**Background**

Small machine shops and fixture builders buy clamps from our catalogue to hold parts for drilling and light milling. They need a pneumatic lever clamp cylinder. Its lever stands clear while a part is loaded from above, then comes down on the part beside the cylinder. We are a small cylinder maker with machining and light presswork. We have no foundry or welding shop, and one fitter assembles each unit with hand tools. We expect to sell 3,000 a year.

**Goals**

- Clamp with 70 kgf (687 N) at 0.59 MPa, on a pad 61 mm from the centre of the mounting pattern.
- Swing the lever 80° between loading and clamping, without sweeping sideways over neighbouring stations.
- Accept parts that vary by 1 mm up or down in height, without resetting.
- Run at piston speeds up to 500 mm/s for one million cycles, with no care but grease.
- Cost no more than €60 to make.

**Constraints**

- Filtered air at 0.15 to 1.0 MPa, through two 1/4 inch pipe ports on the side away from the work.
- Customers' plates have four holes on a 48 mm square, for M8 screws from behind.
- Seen from above with the lever open, the clamp fits in 85 by 70 mm, air fittings apart. It stands no more than 185 mm above the plate.
- Mass 0.95 kg, since many fixtures are lifted by hand.
- Indoor use, with chips and coolant mist.
- The customer's machine guards the moving parts and watches the clamping pressure, so the clamp need not hold with the air off.
- Later versions may carry position switches outside the cylinder. This one has none.

**Design reasoning**

**Fitting the force inside a 48 mm bolt square**

The pad needs 687 N at 61 mm from the cylinder's axis. The bolt square limits the bore. Its holes lie 33.9 mm from the axis, and an 11 mm counterbore reaches in to 28.4. A 63 bore would cut into it. A 50 bore with its retaining grooves reaches 26.5, which leaves 1.9 mm.

At 0.59 MPa a 50 bore pushes with about 1,155 N. At 1.0 MPa it gives 1,963 N, and I size every piece for that. The lever must then divide the 61 mm so that 1,155 × a/b is at least 687 N. I take 23 and 38 mm, which gives 699 N, or 71 kgf. A 40 bore gives 741 N and would need more than 29 mm on the short side. The fulcrum would then lie well outside the screws that hold it. At 23 mm it sits almost over the screw row at 24.

**Swinging 80° from a straight push**

A rod that twists as it clamps would sweep the arm over the next station, so the arm has to rise in its own plane. The simplest way is a fixed fulcrum with a slot for the rod's pin. With the fulcrum 23 mm from the rod, 80° takes 2 × 23 × tan 40° = 38.6 mm of stroke, and the pin rubs along 7 mm of slot at every stroke.

I let the fulcrum float instead. Two links join the arm's middle pin to a bracket on the body, and the rod's pin runs straight. With 31 mm links and the bracket pin 24 mm from the rod, the arm stands 82.5° above level when retracted and comes level at 31 mm of stroke. Links of 29 mm would open it only 76°.

I add 3 mm of travel beyond level, so that the work stops the piston and not the end stop. Over that 3 mm the clamp point drops another 4.9 mm, which covers a low part.

A toggle that locks over centre would hold without air, but its force would depend on part height. The customer's machine watches the pressure, so I leave the lock out.

**Arm, links, pins and bracket**

At 1.0 MPa the pad sees 1,963 × 23/38 = 1,188 N, and the links carry the sum, 3,151 N.

- The arm is 22 mm square aluminium bar. Its worst section is the fork root, 13 mm from the rod pin, at about 29 MPa. That pulses by 14 MPa about its mean, or 43 if the fork's sharp corner trebles it, against a fatigue strength of about 95 for 6061-T6. In steel the arm would weigh 0.27 kg and put the clamp 0.14 kg over its mass. Plain square bar needs no shaping along its length.
- Each link is 17 by 4 mm mild steel. Beside its 8 mm hole it sees 1,576 / 36 = 44 MPa. At 6,000 a year, blanking from strip pays.
- The 7.95 mm pins see at most 3,151 / (2 × 49.6) = 32 MPa in double shear. Bending governs, and is worst in the bracket's pin: with the load spread evenly over the 22 mm lug, link and half-lug pull 7.55 mm apart, so it sees 1,576 × 7.55 / 49.3 = 241 MPa, where hardened 420 yields above 1,000. They are hardened stainless steel and run greased in reamed holes. Swinging, they would wear bare aluminium, so the arm has four bronze bushes, 10 mm across and 5 long, two for each pin. The pair at the middle pin sees 3,151 / (2 × 8 × 5) = 39 MPa, less than the 49 in the links' own holes. The cost aim rules out bushes in the steel pieces.
- The bracket is milled from C45 flat bar, since we can't weld or cast one. Its two M8 screws take about 1.6 kN each, on 12.5 mm of thread in the body. Two short pilots in the body's counterbores locate it.

The links and bracket are nickel plated against coolant, and the arm is anodised.

**Guiding a short rod**

At level the links run 1 mm sideways in 31, so they push the rod sideways with 3,151 / 31 = 102 N. The rod is guided by a bush in the front cover and an acetal band at the piston's rear edge, 16.6 mm apart between their middles. The pin is 60 mm beyond the bush. The band therefore takes 102 × 60 / 16.6 = 369 N, or 1.5 MPa, and the bush 2.4 MPa.

It gets worse at the end of travel, where the span shrinks to 13.6 mm. With friction on the work I estimate 8 MPa on the band and 12 on the bush, still to be tested. Another 20 mm of barrel would steady the rod, but the open clamp would then stand 186 mm high. I keep the barrel short and gain span inside it: the bush sits in a nose on the cover, and that nose enters a pocket in the piston.

The rod is 20 mm ground and chromed bar, bought that way, so only its ends need machining. A flat tongue in the arm's fork takes the thrust and stops the rod turning. The rod seal sits outboard of the bush and has a wiper lip against chips.

**The barrel and its ends**

The mass target calls for aluminium in the body, covers, piston and arm. A steel barrel would weigh nearly three times as much. The body is a 62 mm square extrusion, 68.6 long. The section carries a rib that gives depth for the ports, and tracks for later switches. The tracks cost nothing once the die exists. The bore is honed and hard anodised for the seals.

Tie rods or screwed covers would compete with the bolt square for its corners. Each cover therefore drops into a 50.6 mm seat and is held by a 50 mm circlip, which one fitter can set by hand. The lip outside the circlip is only 2 mm wide, where the standard asks 4.5 for the ring's full rating. Full pressure on the seat is 2.0 kN, and over π × 53 × 2 mm² that shears the lip with 6 MPa, where 6063-T6 has a shear strength of about 150.

Rubber bumpers button onto both covers. They are narrower than the bore, so air always has a ring to enter by. Each port reaches that ring through a 3 mm drilling. The port near the base clamps and the other releases. There are no cables, and hoses go to the customer's valve.

**Putting it together**

The rear cover and its circlip go in first. The front cover, with bush and seal fitted, slides onto the rod from the piston end, so the seal never crosses the tongue's edges. The piston is then screwed on with thread locker, and the set goes in from the front. An undercut at the front drilling carries the piston seal past its edge.

The bracket is tightened while the driver has a clear way. The arm's bushes are pressed in and reamed to 8 mm before it goes onto the rod. The arm's rod pin gets its clips before the links go on, because the links lie in the same plane and would block the tool. For service, the linkage comes off by its E-clips and the bracket by its screws, and the cylinder then opens at the front circlip.

**Check against the brief**

- Force: met on paper, with 71 kgf at 0.59 MPa. Missed as a net force: pin friction leaves an estimated 66 kgf, and with friction throughout a net 70 may need up to 0.82 MPa. Before release the buyer must accept either 70 kgf before friction or up to 0.82 MPa for a net 70. A lever that made up the whole loss would need 23/38 × 0.82/0.59 = 0.84, or 28 mm on the short side, with the fulcrum outside its screws.
- Swing: met, 82.5° to level, in the arm's own plane.
- Part height, 1 mm either way: met. There is 4.9 mm in hand downwards, and a high part simply stops the arm sooner.
- Speed of 500 mm/s and one million cycles: to be tested.
- Air: the barrel's thinnest pressurised wall under the tracks is 2.2 mm, so 1.0 MPa gives about 12 MPa of hoop stress. Strength is met, as 6063-T6 bears about 70 in fatigue. Leakage, and running at 0.15 MPa, are to be tested.
- Ports: met, two 1/4 inch threads opposite the work.
- Mounting: met, but only with all four screws. The two on the work's side take 1,188/4 + 1,188 × 61/(4 × 24) = 1.05 kN each.
- Plan size: met, 73 by 62 mm, or 74.5 with the dust plugs in.
- Height: met, 166 mm open and 170 at the highest point of the swing.
- Mass: met on paper, at 0.91 kg against 0.95, to be confirmed on the scales. With a steel arm of 267 g the clamp would weigh 1,086 g. The aluminium arm weighs 89 g and its bushes 5, which makes 1,086 − 267 + 89 + 5 = 913 g. Tapering a steel arm would recover only some of the excess, for an extra milling operation.
- Chips and coolant: the wiper, plating and anodising serve this, but the rod's milled tongue is bare steel under grease; to be tested.
- Room for switches: met by the tracks. A version with switches would also need a magnet, and a longer piston to hold it.
- Cost: not costed, so the €60 isn't shown. Every piece and the fitter's time must be priced at 3,000 a year before release. Blanked links, bought rod bar, plain pin holes in the steel pieces and circlips serve it, but the arm's four bushes add to it.

I accept two more weaknesses. Play in the pivots lets the arm's tip wag about 1 mm each way, so the arm must not be used to locate a part. And the clamp lets go when the air fails.

design.py (build123d, millimetres) builds the pieces and their assembly, and ends with product, the parts list, where each made piece names the folder of its shop programs. Its other words: bodies: what moves as one, the first standing still; joins: how the copies of a body hold; joints: a tree, each at 0 in the pose drawn; loose: taken away before the rest moves; flexible: thin and springy; stops: copies that meet at the end of a range; loops: pins that close a linkage; order: each copy with the way it comes from, and how far; show: about six seconds of the product at work; stands: false if it is held, hung or bolted down; mounted: what a wall, door or bench holds; yearly: how many are made in a year; spec: the ratings, loads, sizes and flows of such a product; drives: what moves each axis; tools: tool points with their payload.

FILE: design.py
"""ALC 50 pneumatic lever clamp: a double-acting compact cylinder whose rod swings an arm on two links."""

from math import acos, atan2, cos, degrees, hypot, radians, sin, tan

from build123d import *


# Cylinder
BORE = 50
ROD_D = 20
LEVEL_STROKE = 31
RISE_ALLOWANCE = 3  # left with the arm level, so that the work stops the piston
TRAVEL = LEVEL_STROKE + RISE_ALLOWANCE
RUNNING = 0.05  # off the diameter of the pins, the covers and the guide band
SIDE_PLAY = 0.2  # beside a clip or a ring
LINK_PLAY = 0.05  # at each face of the links and the tongue; the arm's tip wags about 1 each way
LEAD_IN = 0.5
EDGE_BREAK = 0.3

# Body: an extruded barrel
BODY_W = 62
BODY_L = 68.6
BODY_CORNER = 2
PROFILE_R = 0.4
ANODISE = 0.03
RIB_H = 9
RIB_TOP_W = 21
RIB_ROOT_W = 29
RIB_TOP = BODY_W / 2 + RIB_H
TRACK_W = 27.5
TRACK_MOUTH = 25
TRACK_DEPTH = 3.2  # keeps a wall over the circlip groove
TRACK_LIP = 1.5
TRACK_FIN = 2.8
CHANNEL_W = 6.5  # switch channels beside the rib
CHANNEL_MOUTH = 5
CHANNEL_FLOOR = 28  # keeps a wall over the circlip groove
CHANNEL_DEPTH = 5
CHANNEL_ANGLE = 25
CHANNEL_LIP_RUN = 0.8

# Mounting holes: the clamp is held by all four, with M8 screws from behind; the two on the work's side take 1 kN each at 1.0 MPa
HOLE_PITCH = 48
SCREW_D = 8
SCREW_PITCH = 1.25
SCREW_CORE = 6.8
SCREW_CLEAR = 9
CBORE_D = 11  # reamed H7
CBORE_DEPTH = 8.5
HOLE_THREAD_END = 25

# Ports: 1/4 inch pipe thread to ISO 7-1, drawn parallel as Rp 1/4
PORT_D = 13.157
PORT_PITCH = 1.337
PORT_CORE = 11.5
PORT_FROM_END = 11
PORT_ROOM = 12.2  # a fitting screws in so far: the longest R 1/4 needs 11, a G 1/4 stud 12
PORT_RUN_OUT = (13.4, 3.2)  # undercut at the end of that room, across and along; it takes the tap's lead, so the thread is full throughout
PORT_THREAD = PORT_ROOM - PORT_RUN_OUT[1]
PORT_DEPTH = 13.1
AIRWAY_D = 3  # enters the bore beside the cover
AIRWAY_FROM_END = (9.7, 10.9)  # at the base and at the rod end
PORT_Z = (PORT_FROM_END, BODY_L - PORT_FROM_END)
AIRWAY_Z = (AIRWAY_FROM_END[0], BODY_L - AIRWAY_FROM_END[1])

# The piston goes in from the rod end; an undercut wider than its seal carries the seal past the airway's edge
ENTRY_ANGLE = 30
GALLERY_D = 51.2
GALLERY_W = 3.2
GALLERY_FLANK = (GALLERY_D - BORE) / 2 / tan(radians(ENTRY_ANGLE))

# Cover seats, with circlips and grooves to DIN 472, 50 x 2
SEAT_D = 50.6  # lets the 50 piston pass
SEAT_LIP = 2  # sheared with 6 MPa at full pressure; the standard's 4.5 is for the ring's whole rating
CIRCLIP_T = 2
CIRCLIP_GROOVE_D = 53  # leaves 1.3 of wall under the tracks and 1.5 under the channels
CIRCLIP_GROOVE_W = 2.15
CIRCLIP_BACK = 4.6
CIRCLIP_OFFSET = 0.8
CIRCLIP_LUG = 6.5
CIRCLIP_EYE = 2.5
CIRCLIP_EYE_R = 22.5
CIRCLIP_GAP_ANGLE = 44
CIRCLIP_LUG_ANGLE = 20
SEAT_LEAD = (0.4, 0.8)  # entries for the seals at the mouth and behind the groove, across and along
GROOVE_END = SEAT_LIP + CIRCLIP_GROOVE_W
COVER_Z = SEAT_LIP + CIRCLIP_T

# Covers
COVER_D = SEAT_D - RUNNING - ANODISE
FLANGE_T = 4
SEAT_DEPTH = 7.6  # from here a cone runs into the bore: it stops the cover and leads the piston seal in
SEAT_STEP = (SEAT_D - BORE) / 2
SEAT_CONE = SEAT_STEP / tan(radians(ENTRY_ANGLE))
BOSS_D = 33
BOSS_H = 7.5
BOSS_EDGE_R = 1
BOSS_ROOT_R = 0.5
REAR_BOSS_H = 2
COVER_RING = (48, 1.5)  # O-ring bore and cord
RING_GROOVE_D = 48.2
RING_GROOVE_W = 2
RING_GROOVE_Z = 1.2  # keeps the O-ring past the seat's entry
HUB_POCKET_D = 25
HUB_POCKET_Z = 2

# Bumpers, buttoned over a dovetailed collar on each cover
BUMPER_D = 38
BUMPER_BORE = 28
BUMPER_T = 2.5
BUMPER_TAPER = 20
BUMPER_FLARE = 2 * tan(radians(BUMPER_TAPER))  # of the diameter, for each mm along
COLLAR_H = 1.5
COLLAR_D = BUMPER_BORE + COLLAR_H * BUMPER_FLARE
COVER_T = FLANGE_T + COLLAR_H
STOP_Z = COVER_Z + FLANGE_T + BUMPER_T

# Rod seal with wiper lip, and the bush behind it, seated over its whole length in the cover's nose
WIPER_D = 24
GLAND_LIP = 1
GLAND_D = 26
GLAND_W = 3.6
GLAND_Z = GLAND_LIP - BOSS_H
ROD_SEAL_H = 3.2
ROD_SEAL_SQUEEZE = 0.4
THROAT_D = 20.5
THROAT_L = 0.9  # the shoulder that the bush is pressed against
BUSH_D = 23
BUSH_PRESS = 0.06
BUSH_BORE = 20.04  # once pressed in
BUSH_L = 10
BUSH_Z = GLAND_Z + GLAND_W + THROAT_L
NOSE_Z = BUSH_Z + BUSH_L

# Linkage
ARM_W = 22
ARM_L = 86
ARM_TAIL = 11
ARM_EDGE_R = 0.8
TAIL_BEVEL = 1.5
ARM_PINS = 23  # pin A to pin B
CLAMP_POINT = 38  # beyond pin B, where the rated force acts
FORK_W = 11
FORK_DEPTH = 24
LINK_PINS = 31  # pin B to pin C
LINK_W = 17
LINK_T = 4
LINK_EDGE_R = 0.4
LINK_Y = ARM_W / 2 + LINK_PLAY
PIVOT_H = 22  # pin C, and pin A when released, above the body
BRACKET_W = 16
BRACKET_OFFSET = 1  # its middle lies outboard of the screws and of pin C
BRACKET_CORNER = 4
FOOT_T = 9
LUG_H = 31
LUG_BEVEL = 3
BRACKET_RELIEF_D = 47  # a 45 degree cone about the rod, clear of the cover's boss
PILOT_D = CBORE_D - 0.1  # two pilots under the feet locate the bracket in the body's counterbores
PILOT_H = 2

# Pins, with E-clips and grooves to DIN 6799, size 7
PIN_HOLE = 8
PIN_D = PIN_HOLE - RUNNING
SHORT_PIN_L = 29
LONG_PIN_L = 38
SHORT_GRIP = ARM_W + 2 * SIDE_PLAY
LONG_GRIP = 2 * (LINK_Y + LINK_T + LINK_PLAY)
CLIP_GROOVE_D = 7
CLIP_D = 14
CLIP_T = 0.9
CLIP_GROOVE_W = CLIP_T + 0.05
CLIP_GAP = 5.8
CLIP_MOUTH = 7.4
CLIP_RELIEF_D = 9
CLIP_PRONG = 3

# Arm bushes, two for each pin: the swinging pins would wear bare aluminium
ARM_BUSH_D = 10  # H7 in the arm
ARM_BUSH_PRESS = 0.02
ARM_BUSH_L = 5  # stays below both faces of the fork's cheeks
ARM_BUSH_Y = (ARM_W + FORK_W) / 4 - ARM_BUSH_L / 2

# Piston rod, from ground, hard chromed and polished rod bar
ROD_L = 83
ROD_BAR_D = ROD_D - 0.03  # f7, as sold
TONGUE_D = 17
TONGUE_W = FORK_W - 2 * LINK_PLAY
TONGUE_L = 25
TONGUE_TIP = 9  # beyond pin A
TONGUE_BEVEL = 1.5
SHOULDER_BEVEL = 1
ROD_PIN_Z = ROD_L - TONGUE_TIP
ROD_LEAD = (0.5, 1.5)  # entry for the rod seal, across and along
ROD_THREAD = 14
ROD_DRILL = 18
DRILL_POINT = 140
ROD_Z = BODY_L + PIVOT_H - ROD_PIN_Z

# Piston: the guide band lies at its rear edge, as far from the bush as it can
# At 1.0 MPa the linkage's side load presses the band with 1.5 MPa at level and 5 at the end of travel, or 4 and 8 with friction on the work.
PISTON_D = 49.5
PISTON_T = BODY_L - 2 * STOP_Z - TRAVEL
PAD_D = 40  # meets the bumper, and keeps the rim clear of the airway
PAD_H = 1.5
RIM_T = PISTON_T - PAD_H
NOSE_POCKET_D = 30
NOSE_POCKET_DEPTH = 2.7
HUB_D = 24
HUB_H = 3
ROD_SEAT_Z = ROD_Z - STOP_Z
PISTON_LAND = 1
BAND_T = 1.5
BAND_W = 5
BAND_GROOVE_D = BORE - RUNNING - 2 * BAND_T
BAND_GROOVE_W = BAND_W + SIDE_PLAY
BAND_Z = PISTON_LAND
SEAL_GROOVE_D = 42
SEAL_GROOVE_W = 3.4
SEAL_GROOVE_Z = BAND_Z + BAND_GROOVE_W + PISTON_LAND
PISTON_SEAL = (4.5, 3)  # section, across and along
SEAL_WAIST_R = 0.7
SCREW_RING = (9, 2)  # O-ring bore and cord; the rod's end face squeezes it round the screw
RING_POCKET_D = 13.2
RING_POCKET_DEPTH = 1.6

# Screws to ISO 4762 and ISO 10642, M8
CAP_SCREW_L = 30
CAP_HEAD = (13, 8)
CAP_SOCKET = (6, 4.4)
CAP_SOCKET_MOUTH = 7.2
SUNK_SCREW_L = 20
SUNK_HEAD_D = 17.92
SUNK_SOCKET = (5, 3.5)

# Dust plugs
PLUG_FLANGE_D = 16
PLUG_FLANGE_T = 1.5
PLUG_HOLLOW = 9.5
PLUG_STEP = (8, 3)  # the hollow narrows to this diameter at this depth
PLUG_D = 13.25
PLUG_L = 7
PLUG_FLOOR = 1.5

# Pins as released, in the cylinder's frame: z along the rod from the base, x toward the bracket
PIN_A = Vector(0, 0, BODY_L + PIVOT_H)
PIN_C = PIN_A + Vector(HOLE_PITCH / 2, 0, 0)


def linkage(stroke):
    """The arm's rise above level and the links' lean toward the rod, in degrees."""
    span = hypot(PIN_C.X, stroke)
    rise = acos((ARM_PINS**2 + span**2 - LINK_PINS**2) / (2 * ARM_PINS * span)) - atan2(stroke, PIN_C.X)
    lean = atan2(PIN_C.X - ARM_PINS * cos(rise), stroke + ARM_PINS * sin(rise))
    return degrees(rise), degrees(lean)


ARM_RISE, LINK_LEAN = linkage(0)
ARM_SWING = ARM_RISE - linkage(TRAVEL)[0]
LINK_SWING = LINK_LEAN - linkage(LEVEL_STROKE)[1]  # the links turn back once the arm passes level
PIN_B = PIN_A + Vector(cos(radians(ARM_RISE)), 0, sin(radians(ARM_RISE))) * ARM_PINS
FROM_MIN_X = (Align.MIN, Align.CENTER)
FROM_MIN_Z = (Align.CENTER, Align.CENTER, Align.MIN)


def disc(d, z=0, bore=0):
    """Sketch of a circle or ring about the z axis."""
    with BuildSketch(Plane.XY.offset(z)) as outline:
        Circle(d / 2)
        if bore:
            Circle(bore / 2, mode=Mode.SUBTRACT)
    return outline.sketch


def rims(piece, d, *places, axis=Axis.Z):
    """The round edges of diameter d at these places along the axis."""
    round_edges = piece.edges().filter_by(GeomType.CIRCLE)
    return [e for e in round_edges if abs(2 * e.radius - d) < 0.001 and any(abs(e.arc_center.dot(axis.direction) - p) < 0.001 for p in places)]


def body_outline():
    """The outside of the extrusion, with the port rib toward -x."""
    with BuildSketch() as track:
        Rectangle(TRACK_DEPTH - TRACK_LIP, TRACK_W, align=FROM_MIN_X)
        Rectangle(TRACK_DEPTH, TRACK_MOUTH, align=FROM_MIN_X)
        Rectangle(TRACK_DEPTH, TRACK_FIN, align=FROM_MIN_X, mode=Mode.SUBTRACT)
    with BuildSketch() as channel:
        Rectangle(CHANNEL_DEPTH + CHANNEL_LIP_RUN, CHANNEL_W, align=FROM_MIN_X)
        chamfer(channel.vertices().group_by(Axis.X)[-1], CHANNEL_LIP_RUN)
        Rectangle(RIB_TOP - CHANNEL_FLOOR, CHANNEL_MOUTH, align=FROM_MIN_X)
    with BuildSketch() as outline:
        Rectangle(BODY_W, BODY_W)
        chamfer(outline.vertices(), BODY_CORNER)
        Polygon((-BODY_W / 2, -RIB_ROOT_W / 2), (-BODY_W / 2, RIB_ROOT_W / 2), (-RIB_TOP, RIB_TOP_W / 2), (-RIB_TOP, -RIB_TOP_W / 2), align=None)
        with PolarLocations(BODY_W / 2 - TRACK_DEPTH, 3, start_angle=-90, angular_range=270):
            add(track.sketch, mode=Mode.SUBTRACT)
        with PolarLocations(CHANNEL_FLOOR, 2, start_angle=180 - CHANNEL_ANGLE, angular_range=4 * CHANNEL_ANGLE):
            add(channel.sketch, mode=Mode.SUBTRACT)
        fillet(outline.vertices(), PROFILE_R)
    return outline.sketch


def make_body():
    ends = (Plane.XY.rotated((180, 0, 0)), Plane.XY.offset(BODY_L))
    ports, airways = ([Plane((-RIB_TOP, 0, z), z_dir=(-1, 0, 0)) for z in places] for places in (PORT_Z, AIRWAY_Z))
    with BuildPart() as body:
        extrude(body_outline(), BODY_L)
        extrude(disc(BORE), BODY_L, mode=Mode.SUBTRACT)
        for end in ends:
            with Locations(end):
                Hole(SEAT_D / 2, SEAT_DEPTH)
                with Locations((0, 0, -SEAT_LIP - CIRCLIP_GROOVE_W / 2)):
                    Cylinder(CIRCLIP_GROOVE_D / 2, CIRCLIP_GROOVE_W, mode=Mode.SUBTRACT)
                with Locations(*[(0, 0, -depth - SEAT_LEAD[1] / 2) for depth in (0, GROOVE_END)]):
                    Cone(SEAT_D / 2, SEAT_D / 2 + SEAT_LEAD[0], SEAT_LEAD[1], mode=Mode.SUBTRACT)
                with Locations((0, 0, -SEAT_DEPTH - SEAT_CONE / 2)):
                    Cone(BORE / 2, SEAT_D / 2, SEAT_CONE, mode=Mode.SUBTRACT)
                with GridLocations(HOLE_PITCH, HOLE_PITCH, 2, 2):
                    Hole(SCREW_CORE / 2, BODY_L)
                    CounterBoreHole(SCREW_D / 2, CBORE_D / 2, CBORE_DEPTH, HOLE_THREAD_END)
        with BuildSketch(Plane.XZ), Locations(((BORE + GALLERY_D) / 4, AIRWAY_Z[1])):
            Trapezoid(GALLERY_W + 2 * GALLERY_FLANK, (GALLERY_D - BORE) / 2, ENTRY_ANGLE, rotation=-90)
        revolve(axis=Axis.Z, mode=Mode.SUBTRACT)
        with Locations(*ports):
            CounterBoreHole(PORT_CORE / 2, PORT_D / 2, PORT_THREAD, PORT_DEPTH)
            with Locations((0, 0, -PORT_ROOM)):
                Cylinder(PORT_RUN_OUT[0] / 2, PORT_RUN_OUT[1], align=FROM_MIN_Z, mode=Mode.SUBTRACT)
        with Locations(*airways):
            Hole(AIRWAY_D / 2, RIB_TOP)
        chamfer(rims(body, CBORE_D, 0, BODY_L), LEAD_IN)
        chamfer(rims(body, PORT_D, -RIB_TOP, axis=Axis.X), EDGE_BREAK)
    return body.part


def cover_blank(boss_h):
    """What both covers share. The circlip bears on z = 0, and +z points at the piston."""
    with BuildPart() as cover:
        extrude(disc(COVER_D), FLANGE_T)
        chamfer(rims(cover, COVER_D, FLANGE_T), SEAT_STEP, SEAT_CONE, reference=cover.faces().sort_by(Axis.Z)[-1])
        with Locations((0, 0, FLANGE_T)):
            Cone(BUMPER_BORE / 2, COLLAR_D / 2, COLLAR_H, align=FROM_MIN_Z)
        extrude(disc(BOSS_D), -boss_h)
        extrude(disc(COVER_D, RING_GROOVE_Z, RING_GROOVE_D), RING_GROOVE_W, mode=Mode.SUBTRACT)
        fillet(rims(cover, BOSS_D, -boss_h), BOSS_EDGE_R)
        fillet(rims(cover, BOSS_D, 0), BOSS_ROOT_R)
    return cover.part


def make_rod_cover():
    with BuildPart() as cover:
        add(cover_blank(BOSS_H))
        extrude(disc(COLLAR_D, COVER_T), NOSE_Z - COVER_T)
        Hole(THROAT_D / 2)
        extrude(disc(WIPER_D, -BOSS_H), GLAND_LIP, mode=Mode.SUBTRACT)
        extrude(disc(GLAND_D, GLAND_Z), GLAND_W, mode=Mode.SUBTRACT)
        extrude(disc(BUSH_D, BUSH_Z), BUSH_L, mode=Mode.SUBTRACT)  # H7 seat for an ISO 3547 bush
        chamfer(rims(cover, BUSH_D, NOSE_Z) + rims(cover, COLLAR_D, NOSE_Z) + rims(cover, WIPER_D, -BOSS_H), EDGE_BREAK)
    return cover.part


def make_rear_cover():
    with BuildPart() as cover:
        add(cover_blank(REAR_BOSS_H))
        extrude(disc(HUB_POCKET_D, HUB_POCKET_Z), COVER_T, mode=Mode.SUBTRACT)
        chamfer(rims(cover, HUB_POCKET_D, COVER_T), EDGE_BREAK)
    return cover.part


def make_bumper():
    with BuildPart() as bumper:
        extrude(disc(BUMPER_D), BUMPER_T)
        Cone(BUMPER_BORE / 2, (BUMPER_BORE + BUMPER_T * BUMPER_FLARE) / 2, BUMPER_T, align=FROM_MIN_Z, mode=Mode.SUBTRACT)
    return bumper.part


def make_piston():
    with BuildPart() as piston:
        extrude(disc(PISTON_D), RIM_T)
        extrude(disc(PAD_D, RIM_T), PAD_H)
        extrude(disc(HUB_D), -HUB_H)
        extrude(disc(PISTON_D, SEAL_GROOVE_Z, SEAL_GROOVE_D), SEAL_GROOVE_W, mode=Mode.SUBTRACT)
        extrude(disc(PISTON_D, BAND_Z, BAND_GROOVE_D), BAND_GROOVE_W, mode=Mode.SUBTRACT)
        extrude(disc(NOSE_POCKET_D, PISTON_T), -NOSE_POCKET_DEPTH, mode=Mode.SUBTRACT)
        extrude(disc(ROD_D, ROD_SEAT_Z), PISTON_T, mode=Mode.SUBTRACT)
        extrude(disc(RING_POCKET_D, ROD_SEAT_Z), -RING_POCKET_DEPTH, mode=Mode.SUBTRACT)
        with Locations(Plane((0, 0, -HUB_H), z_dir=(0, 0, -1))):
            CounterSinkHole(SCREW_CLEAR / 2, SUNK_HEAD_D / 2, counter_sink_angle=90)
        chamfer(rims(piston, PISTON_D, 0, RIM_T) + rims(piston, HUB_D, -HUB_H), LEAD_IN)
        chamfer(rims(piston, PAD_D, PISTON_T) + rims(piston, NOSE_POCKET_D, PISTON_T) + rims(piston, ROD_D, PISTON_T - NOSE_POCKET_DEPTH), EDGE_BREAK)
    return piston.part


def make_piston_rod():
    with BuildPart() as rod:
        extrude(disc(ROD_BAR_D), ROD_L - TONGUE_L)
        chamfer(rims(rod, ROD_BAR_D, ROD_L - TONGUE_L), SHOULDER_BEVEL)
        extrude(disc(TONGUE_D), ROD_L)
        chamfer(rims(rod, TONGUE_D, ROD_L), TONGUE_BEVEL)
        chamfer(rims(rod, ROD_BAR_D, 0), *ROD_LEAD, reference=rod.faces().sort_by(Axis.Z)[0])
        with BuildSketch(Plane.XY.offset(ROD_L)):
            Rectangle(ROD_D, ROD_D)
            Rectangle(ROD_D, TONGUE_W, mode=Mode.SUBTRACT)
        extrude(amount=-TONGUE_L, mode=Mode.SUBTRACT)
        with Locations(Plane.XZ.shift_origin((0, 0, ROD_PIN_Z))):
            Hole(PIN_HOLE / 2)
        chamfer(rims(rod, PIN_HOLE, -TONGUE_W / 2, TONGUE_W / 2, axis=Axis.Y), EDGE_BREAK)
        Hole(SCREW_D / 2, ROD_THREAD)
        Hole(SCREW_CORE / 2, ROD_DRILL)
        with Locations((0, 0, ROD_DRILL)):
            Cone(SCREW_CORE / 2, 0, SCREW_CORE / 2 / tan(radians(DRILL_POINT / 2)), align=FROM_MIN_Z, mode=Mode.SUBTRACT)
        chamfer(rims(rod, SCREW_D, 0), EDGE_BREAK)
    return rod.part


def make_arm():
    """Pin A is the y axis, and +x points at the tip."""
    with BuildPart() as arm:
        with BuildSketch(Plane.YZ.offset(-ARM_TAIL)):
            RectangleRounded(ARM_W, ARM_W, ARM_EDGE_R)
        extrude(amount=ARM_L)
        chamfer(arm.faces().filter_by(Axis.X).edges(), LEAD_IN)
        with BuildSketch(Plane.XZ), Locations((-ARM_TAIL, 0)), GridLocations(0, ARM_W, 1, 2):
            RegularPolygon(TAIL_BEVEL, 4)
        extrude(amount=ARM_W / 2, both=True, mode=Mode.SUBTRACT)
        with Locations((FORK_DEPTH / 2 - ARM_TAIL, 0, 0)):
            Box(FORK_DEPTH, FORK_W, ARM_W, mode=Mode.SUBTRACT)
        with BuildSketch():
            mouth = FORK_W / 2 + LEAD_IN
            Polygon((-ARM_TAIL, mouth), (-ARM_TAIL, -mouth), (mouth - ARM_TAIL, 0), align=None)
        extrude(amount=ARM_W / 2, both=True, mode=Mode.SUBTRACT)
        with Locations(Plane.XZ), Locations((0, 0), (ARM_PINS, 0)):
            Hole(ARM_BUSH_D / 2)
        chamfer(rims(arm, ARM_BUSH_D, -ARM_W / 2, ARM_W / 2, axis=Axis.Y), EDGE_BREAK)
    return arm.part


def make_link():
    with BuildPart() as link:
        with BuildSketch():
            SlotCenterToCenter(LINK_PINS, LINK_W)
        extrude(amount=LINK_T)
        fillet(link.faces().filter_by(Axis.Z).edges(), LINK_EDGE_R)
        with GridLocations(LINK_PINS, 0, 2, 1):
            Hole(PIN_HOLE / 2)
        chamfer(rims(link, PIN_HOLE, 0, LINK_T), EDGE_BREAK)
    return link.part


def make_bracket():
    with BuildPart() as bracket:
        with BuildSketch() as foot:
            with Locations((BRACKET_OFFSET, 0)):
                Rectangle(BRACKET_W, BODY_W)
            chamfer(foot.vertices().group_by(Axis.X)[-1], BRACKET_CORNER)
        extrude(amount=FOOT_T)
        with BuildSketch(), Locations((BRACKET_OFFSET, 0)):
            Rectangle(BRACKET_W, ARM_W)
        extrude(amount=LUG_H)
        chamfer(bracket.edges().group_by(Axis.Z)[-1].sort_by(Axis.X)[0], LUG_BEVEL)
        with Locations((-PIN_C.X, 0, 0)):
            Cone(BRACKET_RELIEF_D / 2, BOSS_D / 2, (BRACKET_RELIEF_D - BOSS_D) / 2, rotation=(0, 0, 180), align=FROM_MIN_Z, mode=Mode.SUBTRACT)
        with Locations((0, 0, -PILOT_H)), GridLocations(0, HOLE_PITCH, 1, 2):
            Cylinder(PILOT_D / 2, PILOT_H, align=FROM_MIN_Z)
            Hole(SCREW_CLEAR / 2)
        chamfer(rims(bracket, PILOT_D, -PILOT_H), EDGE_BREAK)
        with Locations(Plane.XZ.shift_origin((0, 0, PIVOT_H))):
            Hole(PIN_HOLE / 2)
        chamfer(rims(bracket, PIN_HOLE, -ARM_W / 2, ARM_W / 2, axis=Axis.Y), EDGE_BREAK)
    return bracket.part


def grooved_pin(length, grip):
    with BuildPart() as pin:
        Cylinder(PIN_D / 2, length)
        chamfer(rims(pin, PIN_D, -length / 2, length / 2), EDGE_BREAK)
        for side in (-1, 1):
            extrude(disc(PIN_D, side * grip / 2, CLIP_GROOVE_D), side * CLIP_GROOVE_W, mode=Mode.SUBTRACT)
    return pin.part


def make_short_pin():
    return grooved_pin(SHORT_PIN_L, SHORT_GRIP)


def make_long_pin():
    return grooved_pin(LONG_PIN_L, LONG_GRIP)


def make_e_clip():
    """Open toward +x."""
    with BuildSketch() as relief:
        Circle(CLIP_RELIEF_D / 2)
        Rectangle(CLIP_D, CLIP_PRONG, mode=Mode.SUBTRACT)
        Rectangle(CLIP_D, CLIP_D, align=FROM_MIN_X, mode=Mode.SUBTRACT)
    with BuildPart() as clip:
        with BuildSketch() as outline:
            Circle(CLIP_D / 2)
            Circle(CLIP_GROOVE_D / 2, mode=Mode.SUBTRACT)
            Polygon((0, CLIP_GAP / 2), (0, -CLIP_GAP / 2), (CLIP_D, -CLIP_MOUTH / 2), (CLIP_D, CLIP_MOUTH / 2), align=None, mode=Mode.SUBTRACT)
            add(relief.sketch, mode=Mode.SUBTRACT)
            fillet(outline.vertices().group_by(Axis.X)[-1], LEAD_IN)
        extrude(amount=CLIP_T)
    return clip.part


def make_circlip():
    """As fitted, with its gap toward -x."""
    r = CIRCLIP_GROOVE_D / 2
    eye_angle = (CIRCLIP_GAP_ANGLE + CIRCLIP_LUG_ANGLE) / 2
    gap, lugs = (r * tan(radians(CIRCLIP_GAP_ANGLE / 2 + a)) for a in (0, CIRCLIP_LUG_ANGLE))
    with BuildPart() as circlip:
        with BuildSketch():
            Circle(r)
            with Locations((-CIRCLIP_OFFSET, 0)):
                Circle(r - CIRCLIP_BACK + CIRCLIP_OFFSET, mode=Mode.SUBTRACT)
            Polygon((0, 0), (-r, lugs), (-r, -lugs), align=None)
            Circle(r, mode=Mode.INTERSECT)
            Circle(r - CIRCLIP_LUG, mode=Mode.SUBTRACT)
            Polygon((0, 0), (-r, gap), (-r, -gap), align=None, mode=Mode.SUBTRACT)
            with PolarLocations(CIRCLIP_EYE_R, 2, start_angle=180 - eye_angle, angular_range=4 * eye_angle):
                Circle(CIRCLIP_EYE / 2, mode=Mode.SUBTRACT)
        extrude(amount=CIRCLIP_T)
    return circlip.part


def make_bracket_screw():
    with BuildPart() as screw:
        extrude(disc(CAP_HEAD[0]), CAP_HEAD[1])
        extrude(disc(SCREW_D), -CAP_SCREW_L)
        chamfer(rims(screw, *CAP_HEAD), SCREW_D / 10)
        chamfer(rims(screw, SCREW_D, -CAP_SCREW_L), SCREW_PITCH / 2)
        with BuildSketch(Plane.XY.offset(CAP_HEAD[1])):
            RegularPolygon(CAP_SOCKET[0] / 2, 6, major_radius=False)
        extrude(amount=-CAP_SOCKET[1], mode=Mode.SUBTRACT)
        extrude(disc(CAP_SOCKET_MOUTH, CAP_HEAD[1]), -2 * LEAD_IN, taper=45, mode=Mode.SUBTRACT)
    return screw.part


def make_piston_screw():
    with BuildPart() as screw:
        loft([disc(SUNK_HEAD_D), disc(SCREW_D, (SCREW_D - SUNK_HEAD_D) / 2)], ruled=True)
        extrude(disc(SCREW_D), -SUNK_SCREW_L)
        chamfer(rims(screw, SCREW_D, -SUNK_SCREW_L), SCREW_PITCH / 2)
        with BuildSketch():
            RegularPolygon(SUNK_SOCKET[0] / 2, 6, major_radius=False)
        extrude(amount=-SUNK_SOCKET[1], mode=Mode.SUBTRACT)
    return screw.part


def make_rod_bush():
    with BuildPart() as bush:
        extrude(disc(BUSH_D + BUSH_PRESS, bore=BUSH_BORE), BUSH_L)
        chamfer(bush.edges().filter_by(GeomType.CIRCLE), EDGE_BREAK)
    return bush.part


def make_arm_bush():
    """Its bore is reamed once pressed in."""
    with BuildPart() as bush:
        extrude(disc(ARM_BUSH_D + ARM_BUSH_PRESS, bore=PIN_HOLE), ARM_BUSH_L)
        chamfer(rims(bush, ARM_BUSH_D + ARM_BUSH_PRESS, 0, ARM_BUSH_L), EDGE_BREAK)
    return bush.part


def make_rod_seal():
    """Its heel bears on z = 0; the pressure lips open toward +z and the wiper stands toward -z."""
    rod, gland, lip = ROD_D / 2, GLAND_D / 2, ROD_D / 2 - ROD_SEAL_SQUEEZE
    middle, high = (rod + gland) / 2, ROD_SEAL_H
    with BuildPart() as seal:
        with BuildSketch(Plane.XZ):
            Polygon((gland, 0), (gland + ROD_SEAL_SQUEEZE / 2, high), (lip, high), (rod + SIDE_PLAY, 0), (lip, -GLAND_LIP), (WIPER_D / 2, -GLAND_LIP / 2), (WIPER_D / 2, 0), align=None)
            Polygon((middle, high / 2), (middle + high / 4, high), (middle - high / 4, high), align=None, mode=Mode.SUBTRACT)
        revolve(axis=Axis.Z)
    return seal.part


def make_piston_seal():
    across, along = PISTON_SEAL
    with BuildPart() as seal:
        with BuildSketch(Plane.XZ), Locations(((SEAL_GROOVE_D + across) / 2, 0)):
            RectangleRounded(across, along, along / 3)
            with GridLocations(0, along, 1, 2):
                Circle(SEAL_WAIST_R, mode=Mode.SUBTRACT)
        revolve(axis=Axis.Z)
    return seal.part


def make_guide_band():
    with BuildPart() as band:
        extrude(disc(BAND_GROOVE_D + 2 * BAND_T, bore=BAND_GROOVE_D), BAND_W)
        with BuildSketch():
            Rectangle(BORE, BAND_W / 4, align=FROM_MIN_X)
        extrude(amount=BAND_W, mode=Mode.SUBTRACT)
    return band.part


def o_ring(bore, cord):
    with BuildPart() as ring:
        Torus((bore + cord) / 2, cord / 2)
    return ring.part


def make_cover_o_ring():
    return o_ring(*COVER_RING)


def make_screw_o_ring():
    return o_ring(*SCREW_RING)


def make_port_plug():
    with BuildPart() as plug:
        extrude(disc(PLUG_FLANGE_D), PLUG_FLANGE_T)
        extrude(disc(PLUG_D), -PLUG_L)
        extrude(disc(PLUG_HOLLOW, PLUG_FLANGE_T), -PLUG_STEP[1], mode=Mode.SUBTRACT)
        extrude(disc(PLUG_STEP[0], PLUG_FLOOR - PLUG_L), PLUG_L, mode=Mode.SUBTRACT)
        fillet(rims(plug, PLUG_FLANGE_D, PLUG_FLANGE_T) + rims(plug, PLUG_HOLLOW, PLUG_FLANGE_T), EDGE_BREAK)
        chamfer(rims(plug, PLUG_D, -PLUG_L), 2 * LEAD_IN)
    return plug.part


# The clamp lies on its bracket side, ports up, with the rod toward -x and the body's front face at x = 0.
AXIS_H = PIN_C.X + BRACKET_OFFSET + BRACKET_W / 2
LYING = Plane((BODY_L, 0, AXIS_H), x_dir=(0, 0, -1), z_dir=(-1, 0, 0)).location
REAR = LYING * Pos(0, 0, COVER_Z)
FRONT = LYING * Pos(0, 0, BODY_L - COVER_Z) * Rot(X=180)
PISTON = LYING * Pos(0, 0, STOP_Z)
ARM = LYING * Pos(PIN_A) * Rot(Y=-ARM_RISE)
BRACKET = LYING * Pos(PIN_C.X, 0, BODY_L)
PORTS = [LYING * Pos(-RIB_TOP, 0, z) * Rot(Y=-90) for z in PORT_Z]
AT_A, AT_B, AT_C = (Pos((LYING * Pos(pin)).position) * Rot(X=90) for pin in (PIN_A, PIN_B, PIN_C))
LINKS = AT_C * Rot(Z=-LINK_LEAN) * Pos(-LINK_PINS / 2, 0, 0)
CLIPS = [(AT_A, SHORT_GRIP, -20), (AT_B, LONG_GRIP, -15), (AT_C, LONG_GRIP, 35)]  # pin, grip, and the way its clips open
CIRCLIP_TURN = -6  # a circlip may lie at any angle in its groove


def point(place, x=0, y=0, z=0):
    return list((place * Pos(x, y, z)).position)


if __name__ == "__main__":
    bumper, cover_o_ring, circlip, port_plug = make_bumper(), make_cover_o_ring(), make_circlip(), make_port_plug()
    link, long_pin, e_clip, bracket_screw = make_link(), make_long_pin(), make_e_clip(), make_bracket_screw()
    arm_bush = make_arm_bush()
    assembly = Compound(children=[
        LYING * make_body(),  # Body-1
        REAR * make_rear_cover(),  # Rear cover-1
        FRONT * make_rod_cover(),  # Rod cover-1
        *[end * Pos(0, 0, RING_GROOVE_Z + RING_GROOVE_W / 2) * cover_o_ring for end in (REAR, FRONT)],  # Cover O-ring
        *[end * Pos(0, 0, FLANGE_T) * bumper for end in (REAR, FRONT)],  # Bumper
        *[end * Pos(0, 0, -CIRCLIP_T) * Rot(Z=CIRCLIP_TURN) * circlip for end in (REAR, FRONT)],  # Circlip
        FRONT * Pos(0, 0, BUSH_Z) * make_rod_bush(),  # Rod bush-1
        FRONT * Pos(0, 0, GLAND_Z) * make_rod_seal(),  # Rod seal-1
        LYING * Pos(0, 0, ROD_Z) * make_piston_rod(),  # Piston rod-1
        PISTON * make_piston(),  # Piston-1
        PISTON * Pos(0, 0, SEAL_GROOVE_Z + SEAL_GROOVE_W / 2) * make_piston_seal(),  # Piston seal-1
        PISTON * Pos(0, 0, BAND_Z) * Rot(Z=90) * make_guide_band(),  # Guide band-1
        PISTON * Pos(0, 0, ROD_SEAT_Z - RING_POCKET_DEPTH / 2) * make_screw_o_ring(),  # Screw O-ring-1
        PISTON * Pos(0, 0, -HUB_H) * Rot(X=180) * make_piston_screw(),  # Piston screw-1
        BRACKET * make_bracket(),  # Bracket-1
        *[BRACKET * Pos(0, side * HOLE_PITCH / 2, FOOT_T) * bracket_screw for side in (1, -1)],  # Bracket screw
        ARM * make_arm(),  # Arm-1
        *[pin * Pos(0, 0, z) * arm_bush for z in (ARM_BUSH_Y, -ARM_BUSH_Y - ARM_BUSH_L) for pin in (AT_A, AT_B)],  # Arm bush
        *[LINKS * Pos(0, 0, z) * link for z in (LINK_Y, -LINK_Y - LINK_T)],  # Link
        AT_A * make_short_pin(),  # Short pin-1
        *[pin * long_pin for pin in (AT_B, AT_C)],  # Long pin
        *[pin * Rot(Z=turn) * Pos(0, 0, z) * e_clip for pin, grip, turn in CLIPS for z in (grip / 2, -grip / 2 - CLIP_T)],  # E-clip
        *[port * port_plug for port in PORTS],  # Port plug
    ])

FORWARD, BACK, NEAR, FAR, UP, DOWN = [-1, 0, 0], [1, 0, 0], [0, -1, 0], [0, 1, 0], [0, 0, 1], [0, 0, -1]
THRUST = 1155  # N at 0.59 MPa
PEAK_THRUST = 1963  # N at 1.0 MPa
CLAMP_KGF = 70  # theoretical at 0.59 MPa, before friction
WORK_POINT = point(ARM, ARM_PINS + CLAMP_POINT, 0, -ARM_W / 2)
WORK_PUSH = [-cos(radians(ARM_RISE)), 0, sin(radians(ARM_RISE))]
MAX_BAR = 10
LINK_BODIES = ("near link", "far link")
ARM_BUSHES = [f"Arm bush-{k}" for k in (1, 2, 3, 4)]  # two on the near side, then two on the far side
PLUG_BODIES = ("rear plug", "front plug")
PLUG_LIFT = 20
CLIP_STEPS = [{"put": [f"E-clip-{2 * k + 1}", f"E-clip-{2 * k + 2}"], "from": [-cos(radians(turn)), 0, -sin(radians(turn))], "travel": 12} for k, (_, _, turn) in enumerate(CLIPS)]

product = {
    "name": "ALC 50 pneumatic lever clamp cylinder",
    "yearly": 3000,
    "pieces": {
        "Body": {"folder": "body", "material": "aluminium 6063-T6", "finish": "anodised aluminium"},
        "Rear cover": {"folder": "rear_cover", "material": "aluminium 6061-T6", "finish": "aluminium"},
        "Rod cover": {"folder": "rod_cover", "material": "aluminium 6061-T6", "finish": "aluminium"},
        "Piston": {"folder": "piston", "material": "aluminium 6061-T6", "finish": "aluminium"},
        "Piston rod": {"folder": "piston_rod", "material": "steel C45", "finish": "chrome"},  # the bar comes chromed
        "Bracket": {"folder": "bracket", "material": "steel C45", "finish": "nickel"},
        "Arm": {"folder": "arm", "material": "aluminium 6061-T6", "finish": "anodised aluminium"},
        "Link": {"folder": "link", "material": "mild steel S235", "finish": "nickel"},
        "Short pin": {"folder": "short_pin", "material": "stainless steel 420", "finish": "stainless steel"},
        "Long pin": {"folder": "long_pin", "material": "stainless steel 420", "finish": "stainless steel"},
        "Bumper": {"folder": "bumper", "material": "rubber NBR", "finish": "black rubber"},
        "Cover O-ring": {"bought": "ORING 48x1.5", "material": "rubber NBR"},
        "Screw O-ring": {"bought": "ORING 9x2", "material": "rubber NBR"},
        "Piston seal": {"bought": "double-acting pneumatic piston seal NBR 50x42x3", "material": "rubber NBR", "finish": "black rubber", "grams": 2},
        "Rod seal": {"bought": "pneumatic rod lip seal with wiper NBR 20x26x4.2", "material": "rubber NBR", "finish": "black rubber", "grams": 1},
        "Guide band": {"bought": "slit piston guide band POM 50x47x5", "material": "acetal (POM)", "finish": "dark grey plastic", "grams": 2, "flexible": True},
        "Rod bush": {"bought": "wrapped PTFE-lined bronze bush ISO 3547 20x23x10", "material": "phosphor bronze", "finish": "bronze", "grams": 9},
        "Arm bush": {"bought": "turned phosphor bronze bush 8x10x5", "material": "phosphor bronze", "finish": "bronze", "grams": 1.2},
        "Circlip": {"bought": "internal circlip DIN 472 50x2", "material": "spring steel", "finish": "nickel", "grams": 9, "flexible": True},
        "E-clip": {"bought": "DIN6799 7", "finish": "blackened steel"},
        "Bracket screw": {"bought": "ISO4762 M8x30", "finish": "blackened steel"},
        "Piston screw": {"bought": "ISO10642 M8x20", "finish": "blackened steel"},
        "Port plug": {"bought": "push-in dust plug for 1/4 pipe thread", "material": "LDPE", "finish": "#2f5df0 plastic", "grams": 0.7},
    },
    # The pins and their clips float in all their holes; each is listed with the piece that it runs through
    "bodies": {
        "barrel": ["Body-1"],
        "piston": ["Piston rod-1", "Piston-1", "Piston seal-1", "Guide band-1", "Screw O-ring-1", "Piston screw-1"],
        "arm": ["Arm-1", *ARM_BUSHES, "Short pin-1", "Long pin-1", "E-clip-1", "E-clip-2", "E-clip-3", "E-clip-4"],
        "near link": ["Link-1"],
        "far link": ["Link-2"],
        "rear plug": ["Port plug-1"],
        "front plug": ["Port plug-2"],
    },
    "joins": [
        ["Rod bush-1", "Rod cover-1", "press"],
        *[[bush, "Arm-1", "press"] for bush in ARM_BUSHES],
        ["Piston screw-1", "Piston rod-1", "glue"],
        ["Bracket screw-1", "Body-1", "glue"],
        ["Bracket screw-2", "Body-1", "glue"],
    ],
    "joints": [
        {"name": "stroke", "type": "slide", "on": "barrel", "moves": "piston", "at": point(FRONT), "axis": FORWARD, "range": [0, TRAVEL]},
        {"name": "arm swing", "type": "hinge", "on": "piston", "moves": "arm", "at": point(AT_A), "axis": NEAR, "range": [0, ARM_SWING]},
        *[{"name": f"{name} swing", "type": "hinge", "on": "barrel", "moves": name, "at": point(AT_C), "axis": NEAR, "range": [0, LINK_SWING]} for name in LINK_BODIES],
        # The dust plugs are pulled out before the air lines go in.
        *[{"name": name, "type": "slide", "on": "barrel", "moves": name, "at": point(port), "axis": UP, "range": [0, PLUG_LIFT], "loose": True} for name, port in zip(PLUG_BODIES, PORTS)],
    ],
    "loops": [{"between": ["arm", name], "at": point(AT_B), "axis": NEAR} for name in LINK_BODIES],
    "stops": [
        {"joint": "stroke", "at": 0, "between": ["Piston-1", "Bumper-1"]},
        {"joint": "stroke", "at": TRAVEL, "between": ["Piston-1", "Bumper-2"]},
    ],
    # Supply: filtered air at 0.15 to 1.0 MPa from the host machine's 5/2 valve. The rear port clamps and the front port releases.
    # Nothing locks over centre: the host machine watches the clamping line with a pressure switch, and guards the open linkage.
    "drives": [{"joint": "stroke", "by": ["Body-1", "Piston-1"], "rated": THRUST, "peak": PEAK_THRUST, "speed": 500, "brake": False}],
    "tools": [{"on": "Arm-1", "at": WORK_POINT, "payload_kg": CLAMP_KGF}],  # a push on the work with the arm level, not a weight that it carries
    "order": [
        {"put": ["Body-1"]},
        {"group": "rear cover", "steps": [
            {"put": ["Rear cover-1"]},
            {"put": ["Cover O-ring-1"], "from": FORWARD, "travel": 15},
            {"put": ["Bumper-1"], "from": FORWARD, "travel": 15},
        ]},
        {"put": ["@rear cover"], "from": BACK, "travel": 25},
        {"put": ["Circlip-1"], "from": BACK, "travel": 15},
        {"group": "rod cover", "steps": [
            {"put": ["Rod cover-1"]},
            {"put": ["Rod bush-1"], "from": BACK, "travel": 20},
            {"put": ["Rod seal-1"], "from": FORWARD, "travel": 15},
            {"put": ["Cover O-ring-2"], "from": BACK, "travel": 15},
            {"put": ["Bumper-2"], "from": BACK, "travel": 15},
        ]},
        {"group": "piston", "steps": [
            {"put": ["Piston-1"]},
            {"put": ["Piston seal-1"], "from": FORWARD, "travel": 15},
            {"put": ["Guide band-1"], "from": BACK, "travel": 15},
            {"put": ["Screw O-ring-1"], "from": FORWARD, "travel": 15},
        ]},
        {"group": "rod", "steps": [
            {"put": ["Piston rod-1"]},
            {"put": ["@rod cover"], "from": BACK, "travel": 65},
            {"put": ["@piston"], "from": BACK, "travel": 20},
            {"put": ["Piston screw-1"], "from": BACK, "travel": 30},
        ]},
        {"put": ["@rod"], "from": FORWARD, "travel": 70},
        {"put": ["Circlip-2"], "from": FORWARD, "travel": 45},
        {"put": ["Bracket-1"], "from": FORWARD, "travel": 40},
        {"put": ["Bracket screw-1", "Bracket screw-2"], "from": FORWARD, "travel": 60},  # tightened here, while the driver has a clear way
        {"group": "arm", "steps": [
            {"put": ["Arm-1"]},
            {"put": ARM_BUSHES[:2], "from": NEAR, "travel": 15},
            {"put": ARM_BUSHES[2:], "from": FAR, "travel": 15},
        ]},
        {"put": ["@arm"], "from": FORWARD, "travel": 30},
        {"put": ["Short pin-1"], "from": NEAR, "travel": 50},
        CLIP_STEPS[0],  # before the links, which stand in the way of these clips and their setting tool
        {"put": ["Link-1", "Link-2"], "from": DOWN, "travel": 45},
        {"put": ["Long pin-1", "Long pin-2"], "from": NEAR, "travel": 55},
        *CLIP_STEPS[1:],
        {"put": ["Port plug-1", "Port plug-2"], "from": UP, "travel": 15},
    ],
    "show": [
        {"move": {name: PLUG_LIFT for name in PLUG_BODIES}, "seconds": 0.5},
        {"move": {"stroke": LEVEL_STROKE}, "seconds": 1.6},
        {"move": {"stroke": LEVEL_STROKE}, "seconds": 0.7},
        {"move": {"stroke": 0}, "seconds": 1.2},
        {"move": {"stroke": TRAVEL}, "seconds": 0.8},
        {"move": {"stroke": 0}, "seconds": 0.8},
        {"move": {name: 0 for name in PLUG_BODIES}, "seconds": 0.5},
    ],
    "stands": False,
    "mounted": ["Body-1"],
    "spec": {
        "grams": 950,
        "mates": [["Body-1", "G1/4"], ["Body-1", f"holes {HOLE_PITCH}"], ["Body-1", "M8"]],
        "work": [{"drive": "stroke", "by": "fluid", "out": "arm swing", "travel": 80, "newtons": round(CLAMP_KGF * 9.81 * CLAMP_POINT), "rated": PEAK_THRUST}],
        "loads": [
            {"in": "Body-1", "bar": MAX_BAR},
            {"joint": "stroke", "newtons": PEAK_THRUST},
            {"on": "Arm-1", "newtons": round(PEAK_THRUST * ARM_PINS / CLAMP_POINT), "way": WORK_PUSH, "at": WORK_POINT},
        ],
        "flows": [{"of": "air", "bar": MAX_BAR, "in": point(port, z=-PORT_THREAD), "out": point(end, x=-(BORE + BUMPER_D) / 4, z=FLANGE_T + BUMPER_T / 2), "bore": 2.5}
                  for port, end in zip(PORTS, (REAR, FRONT))],
    },
}
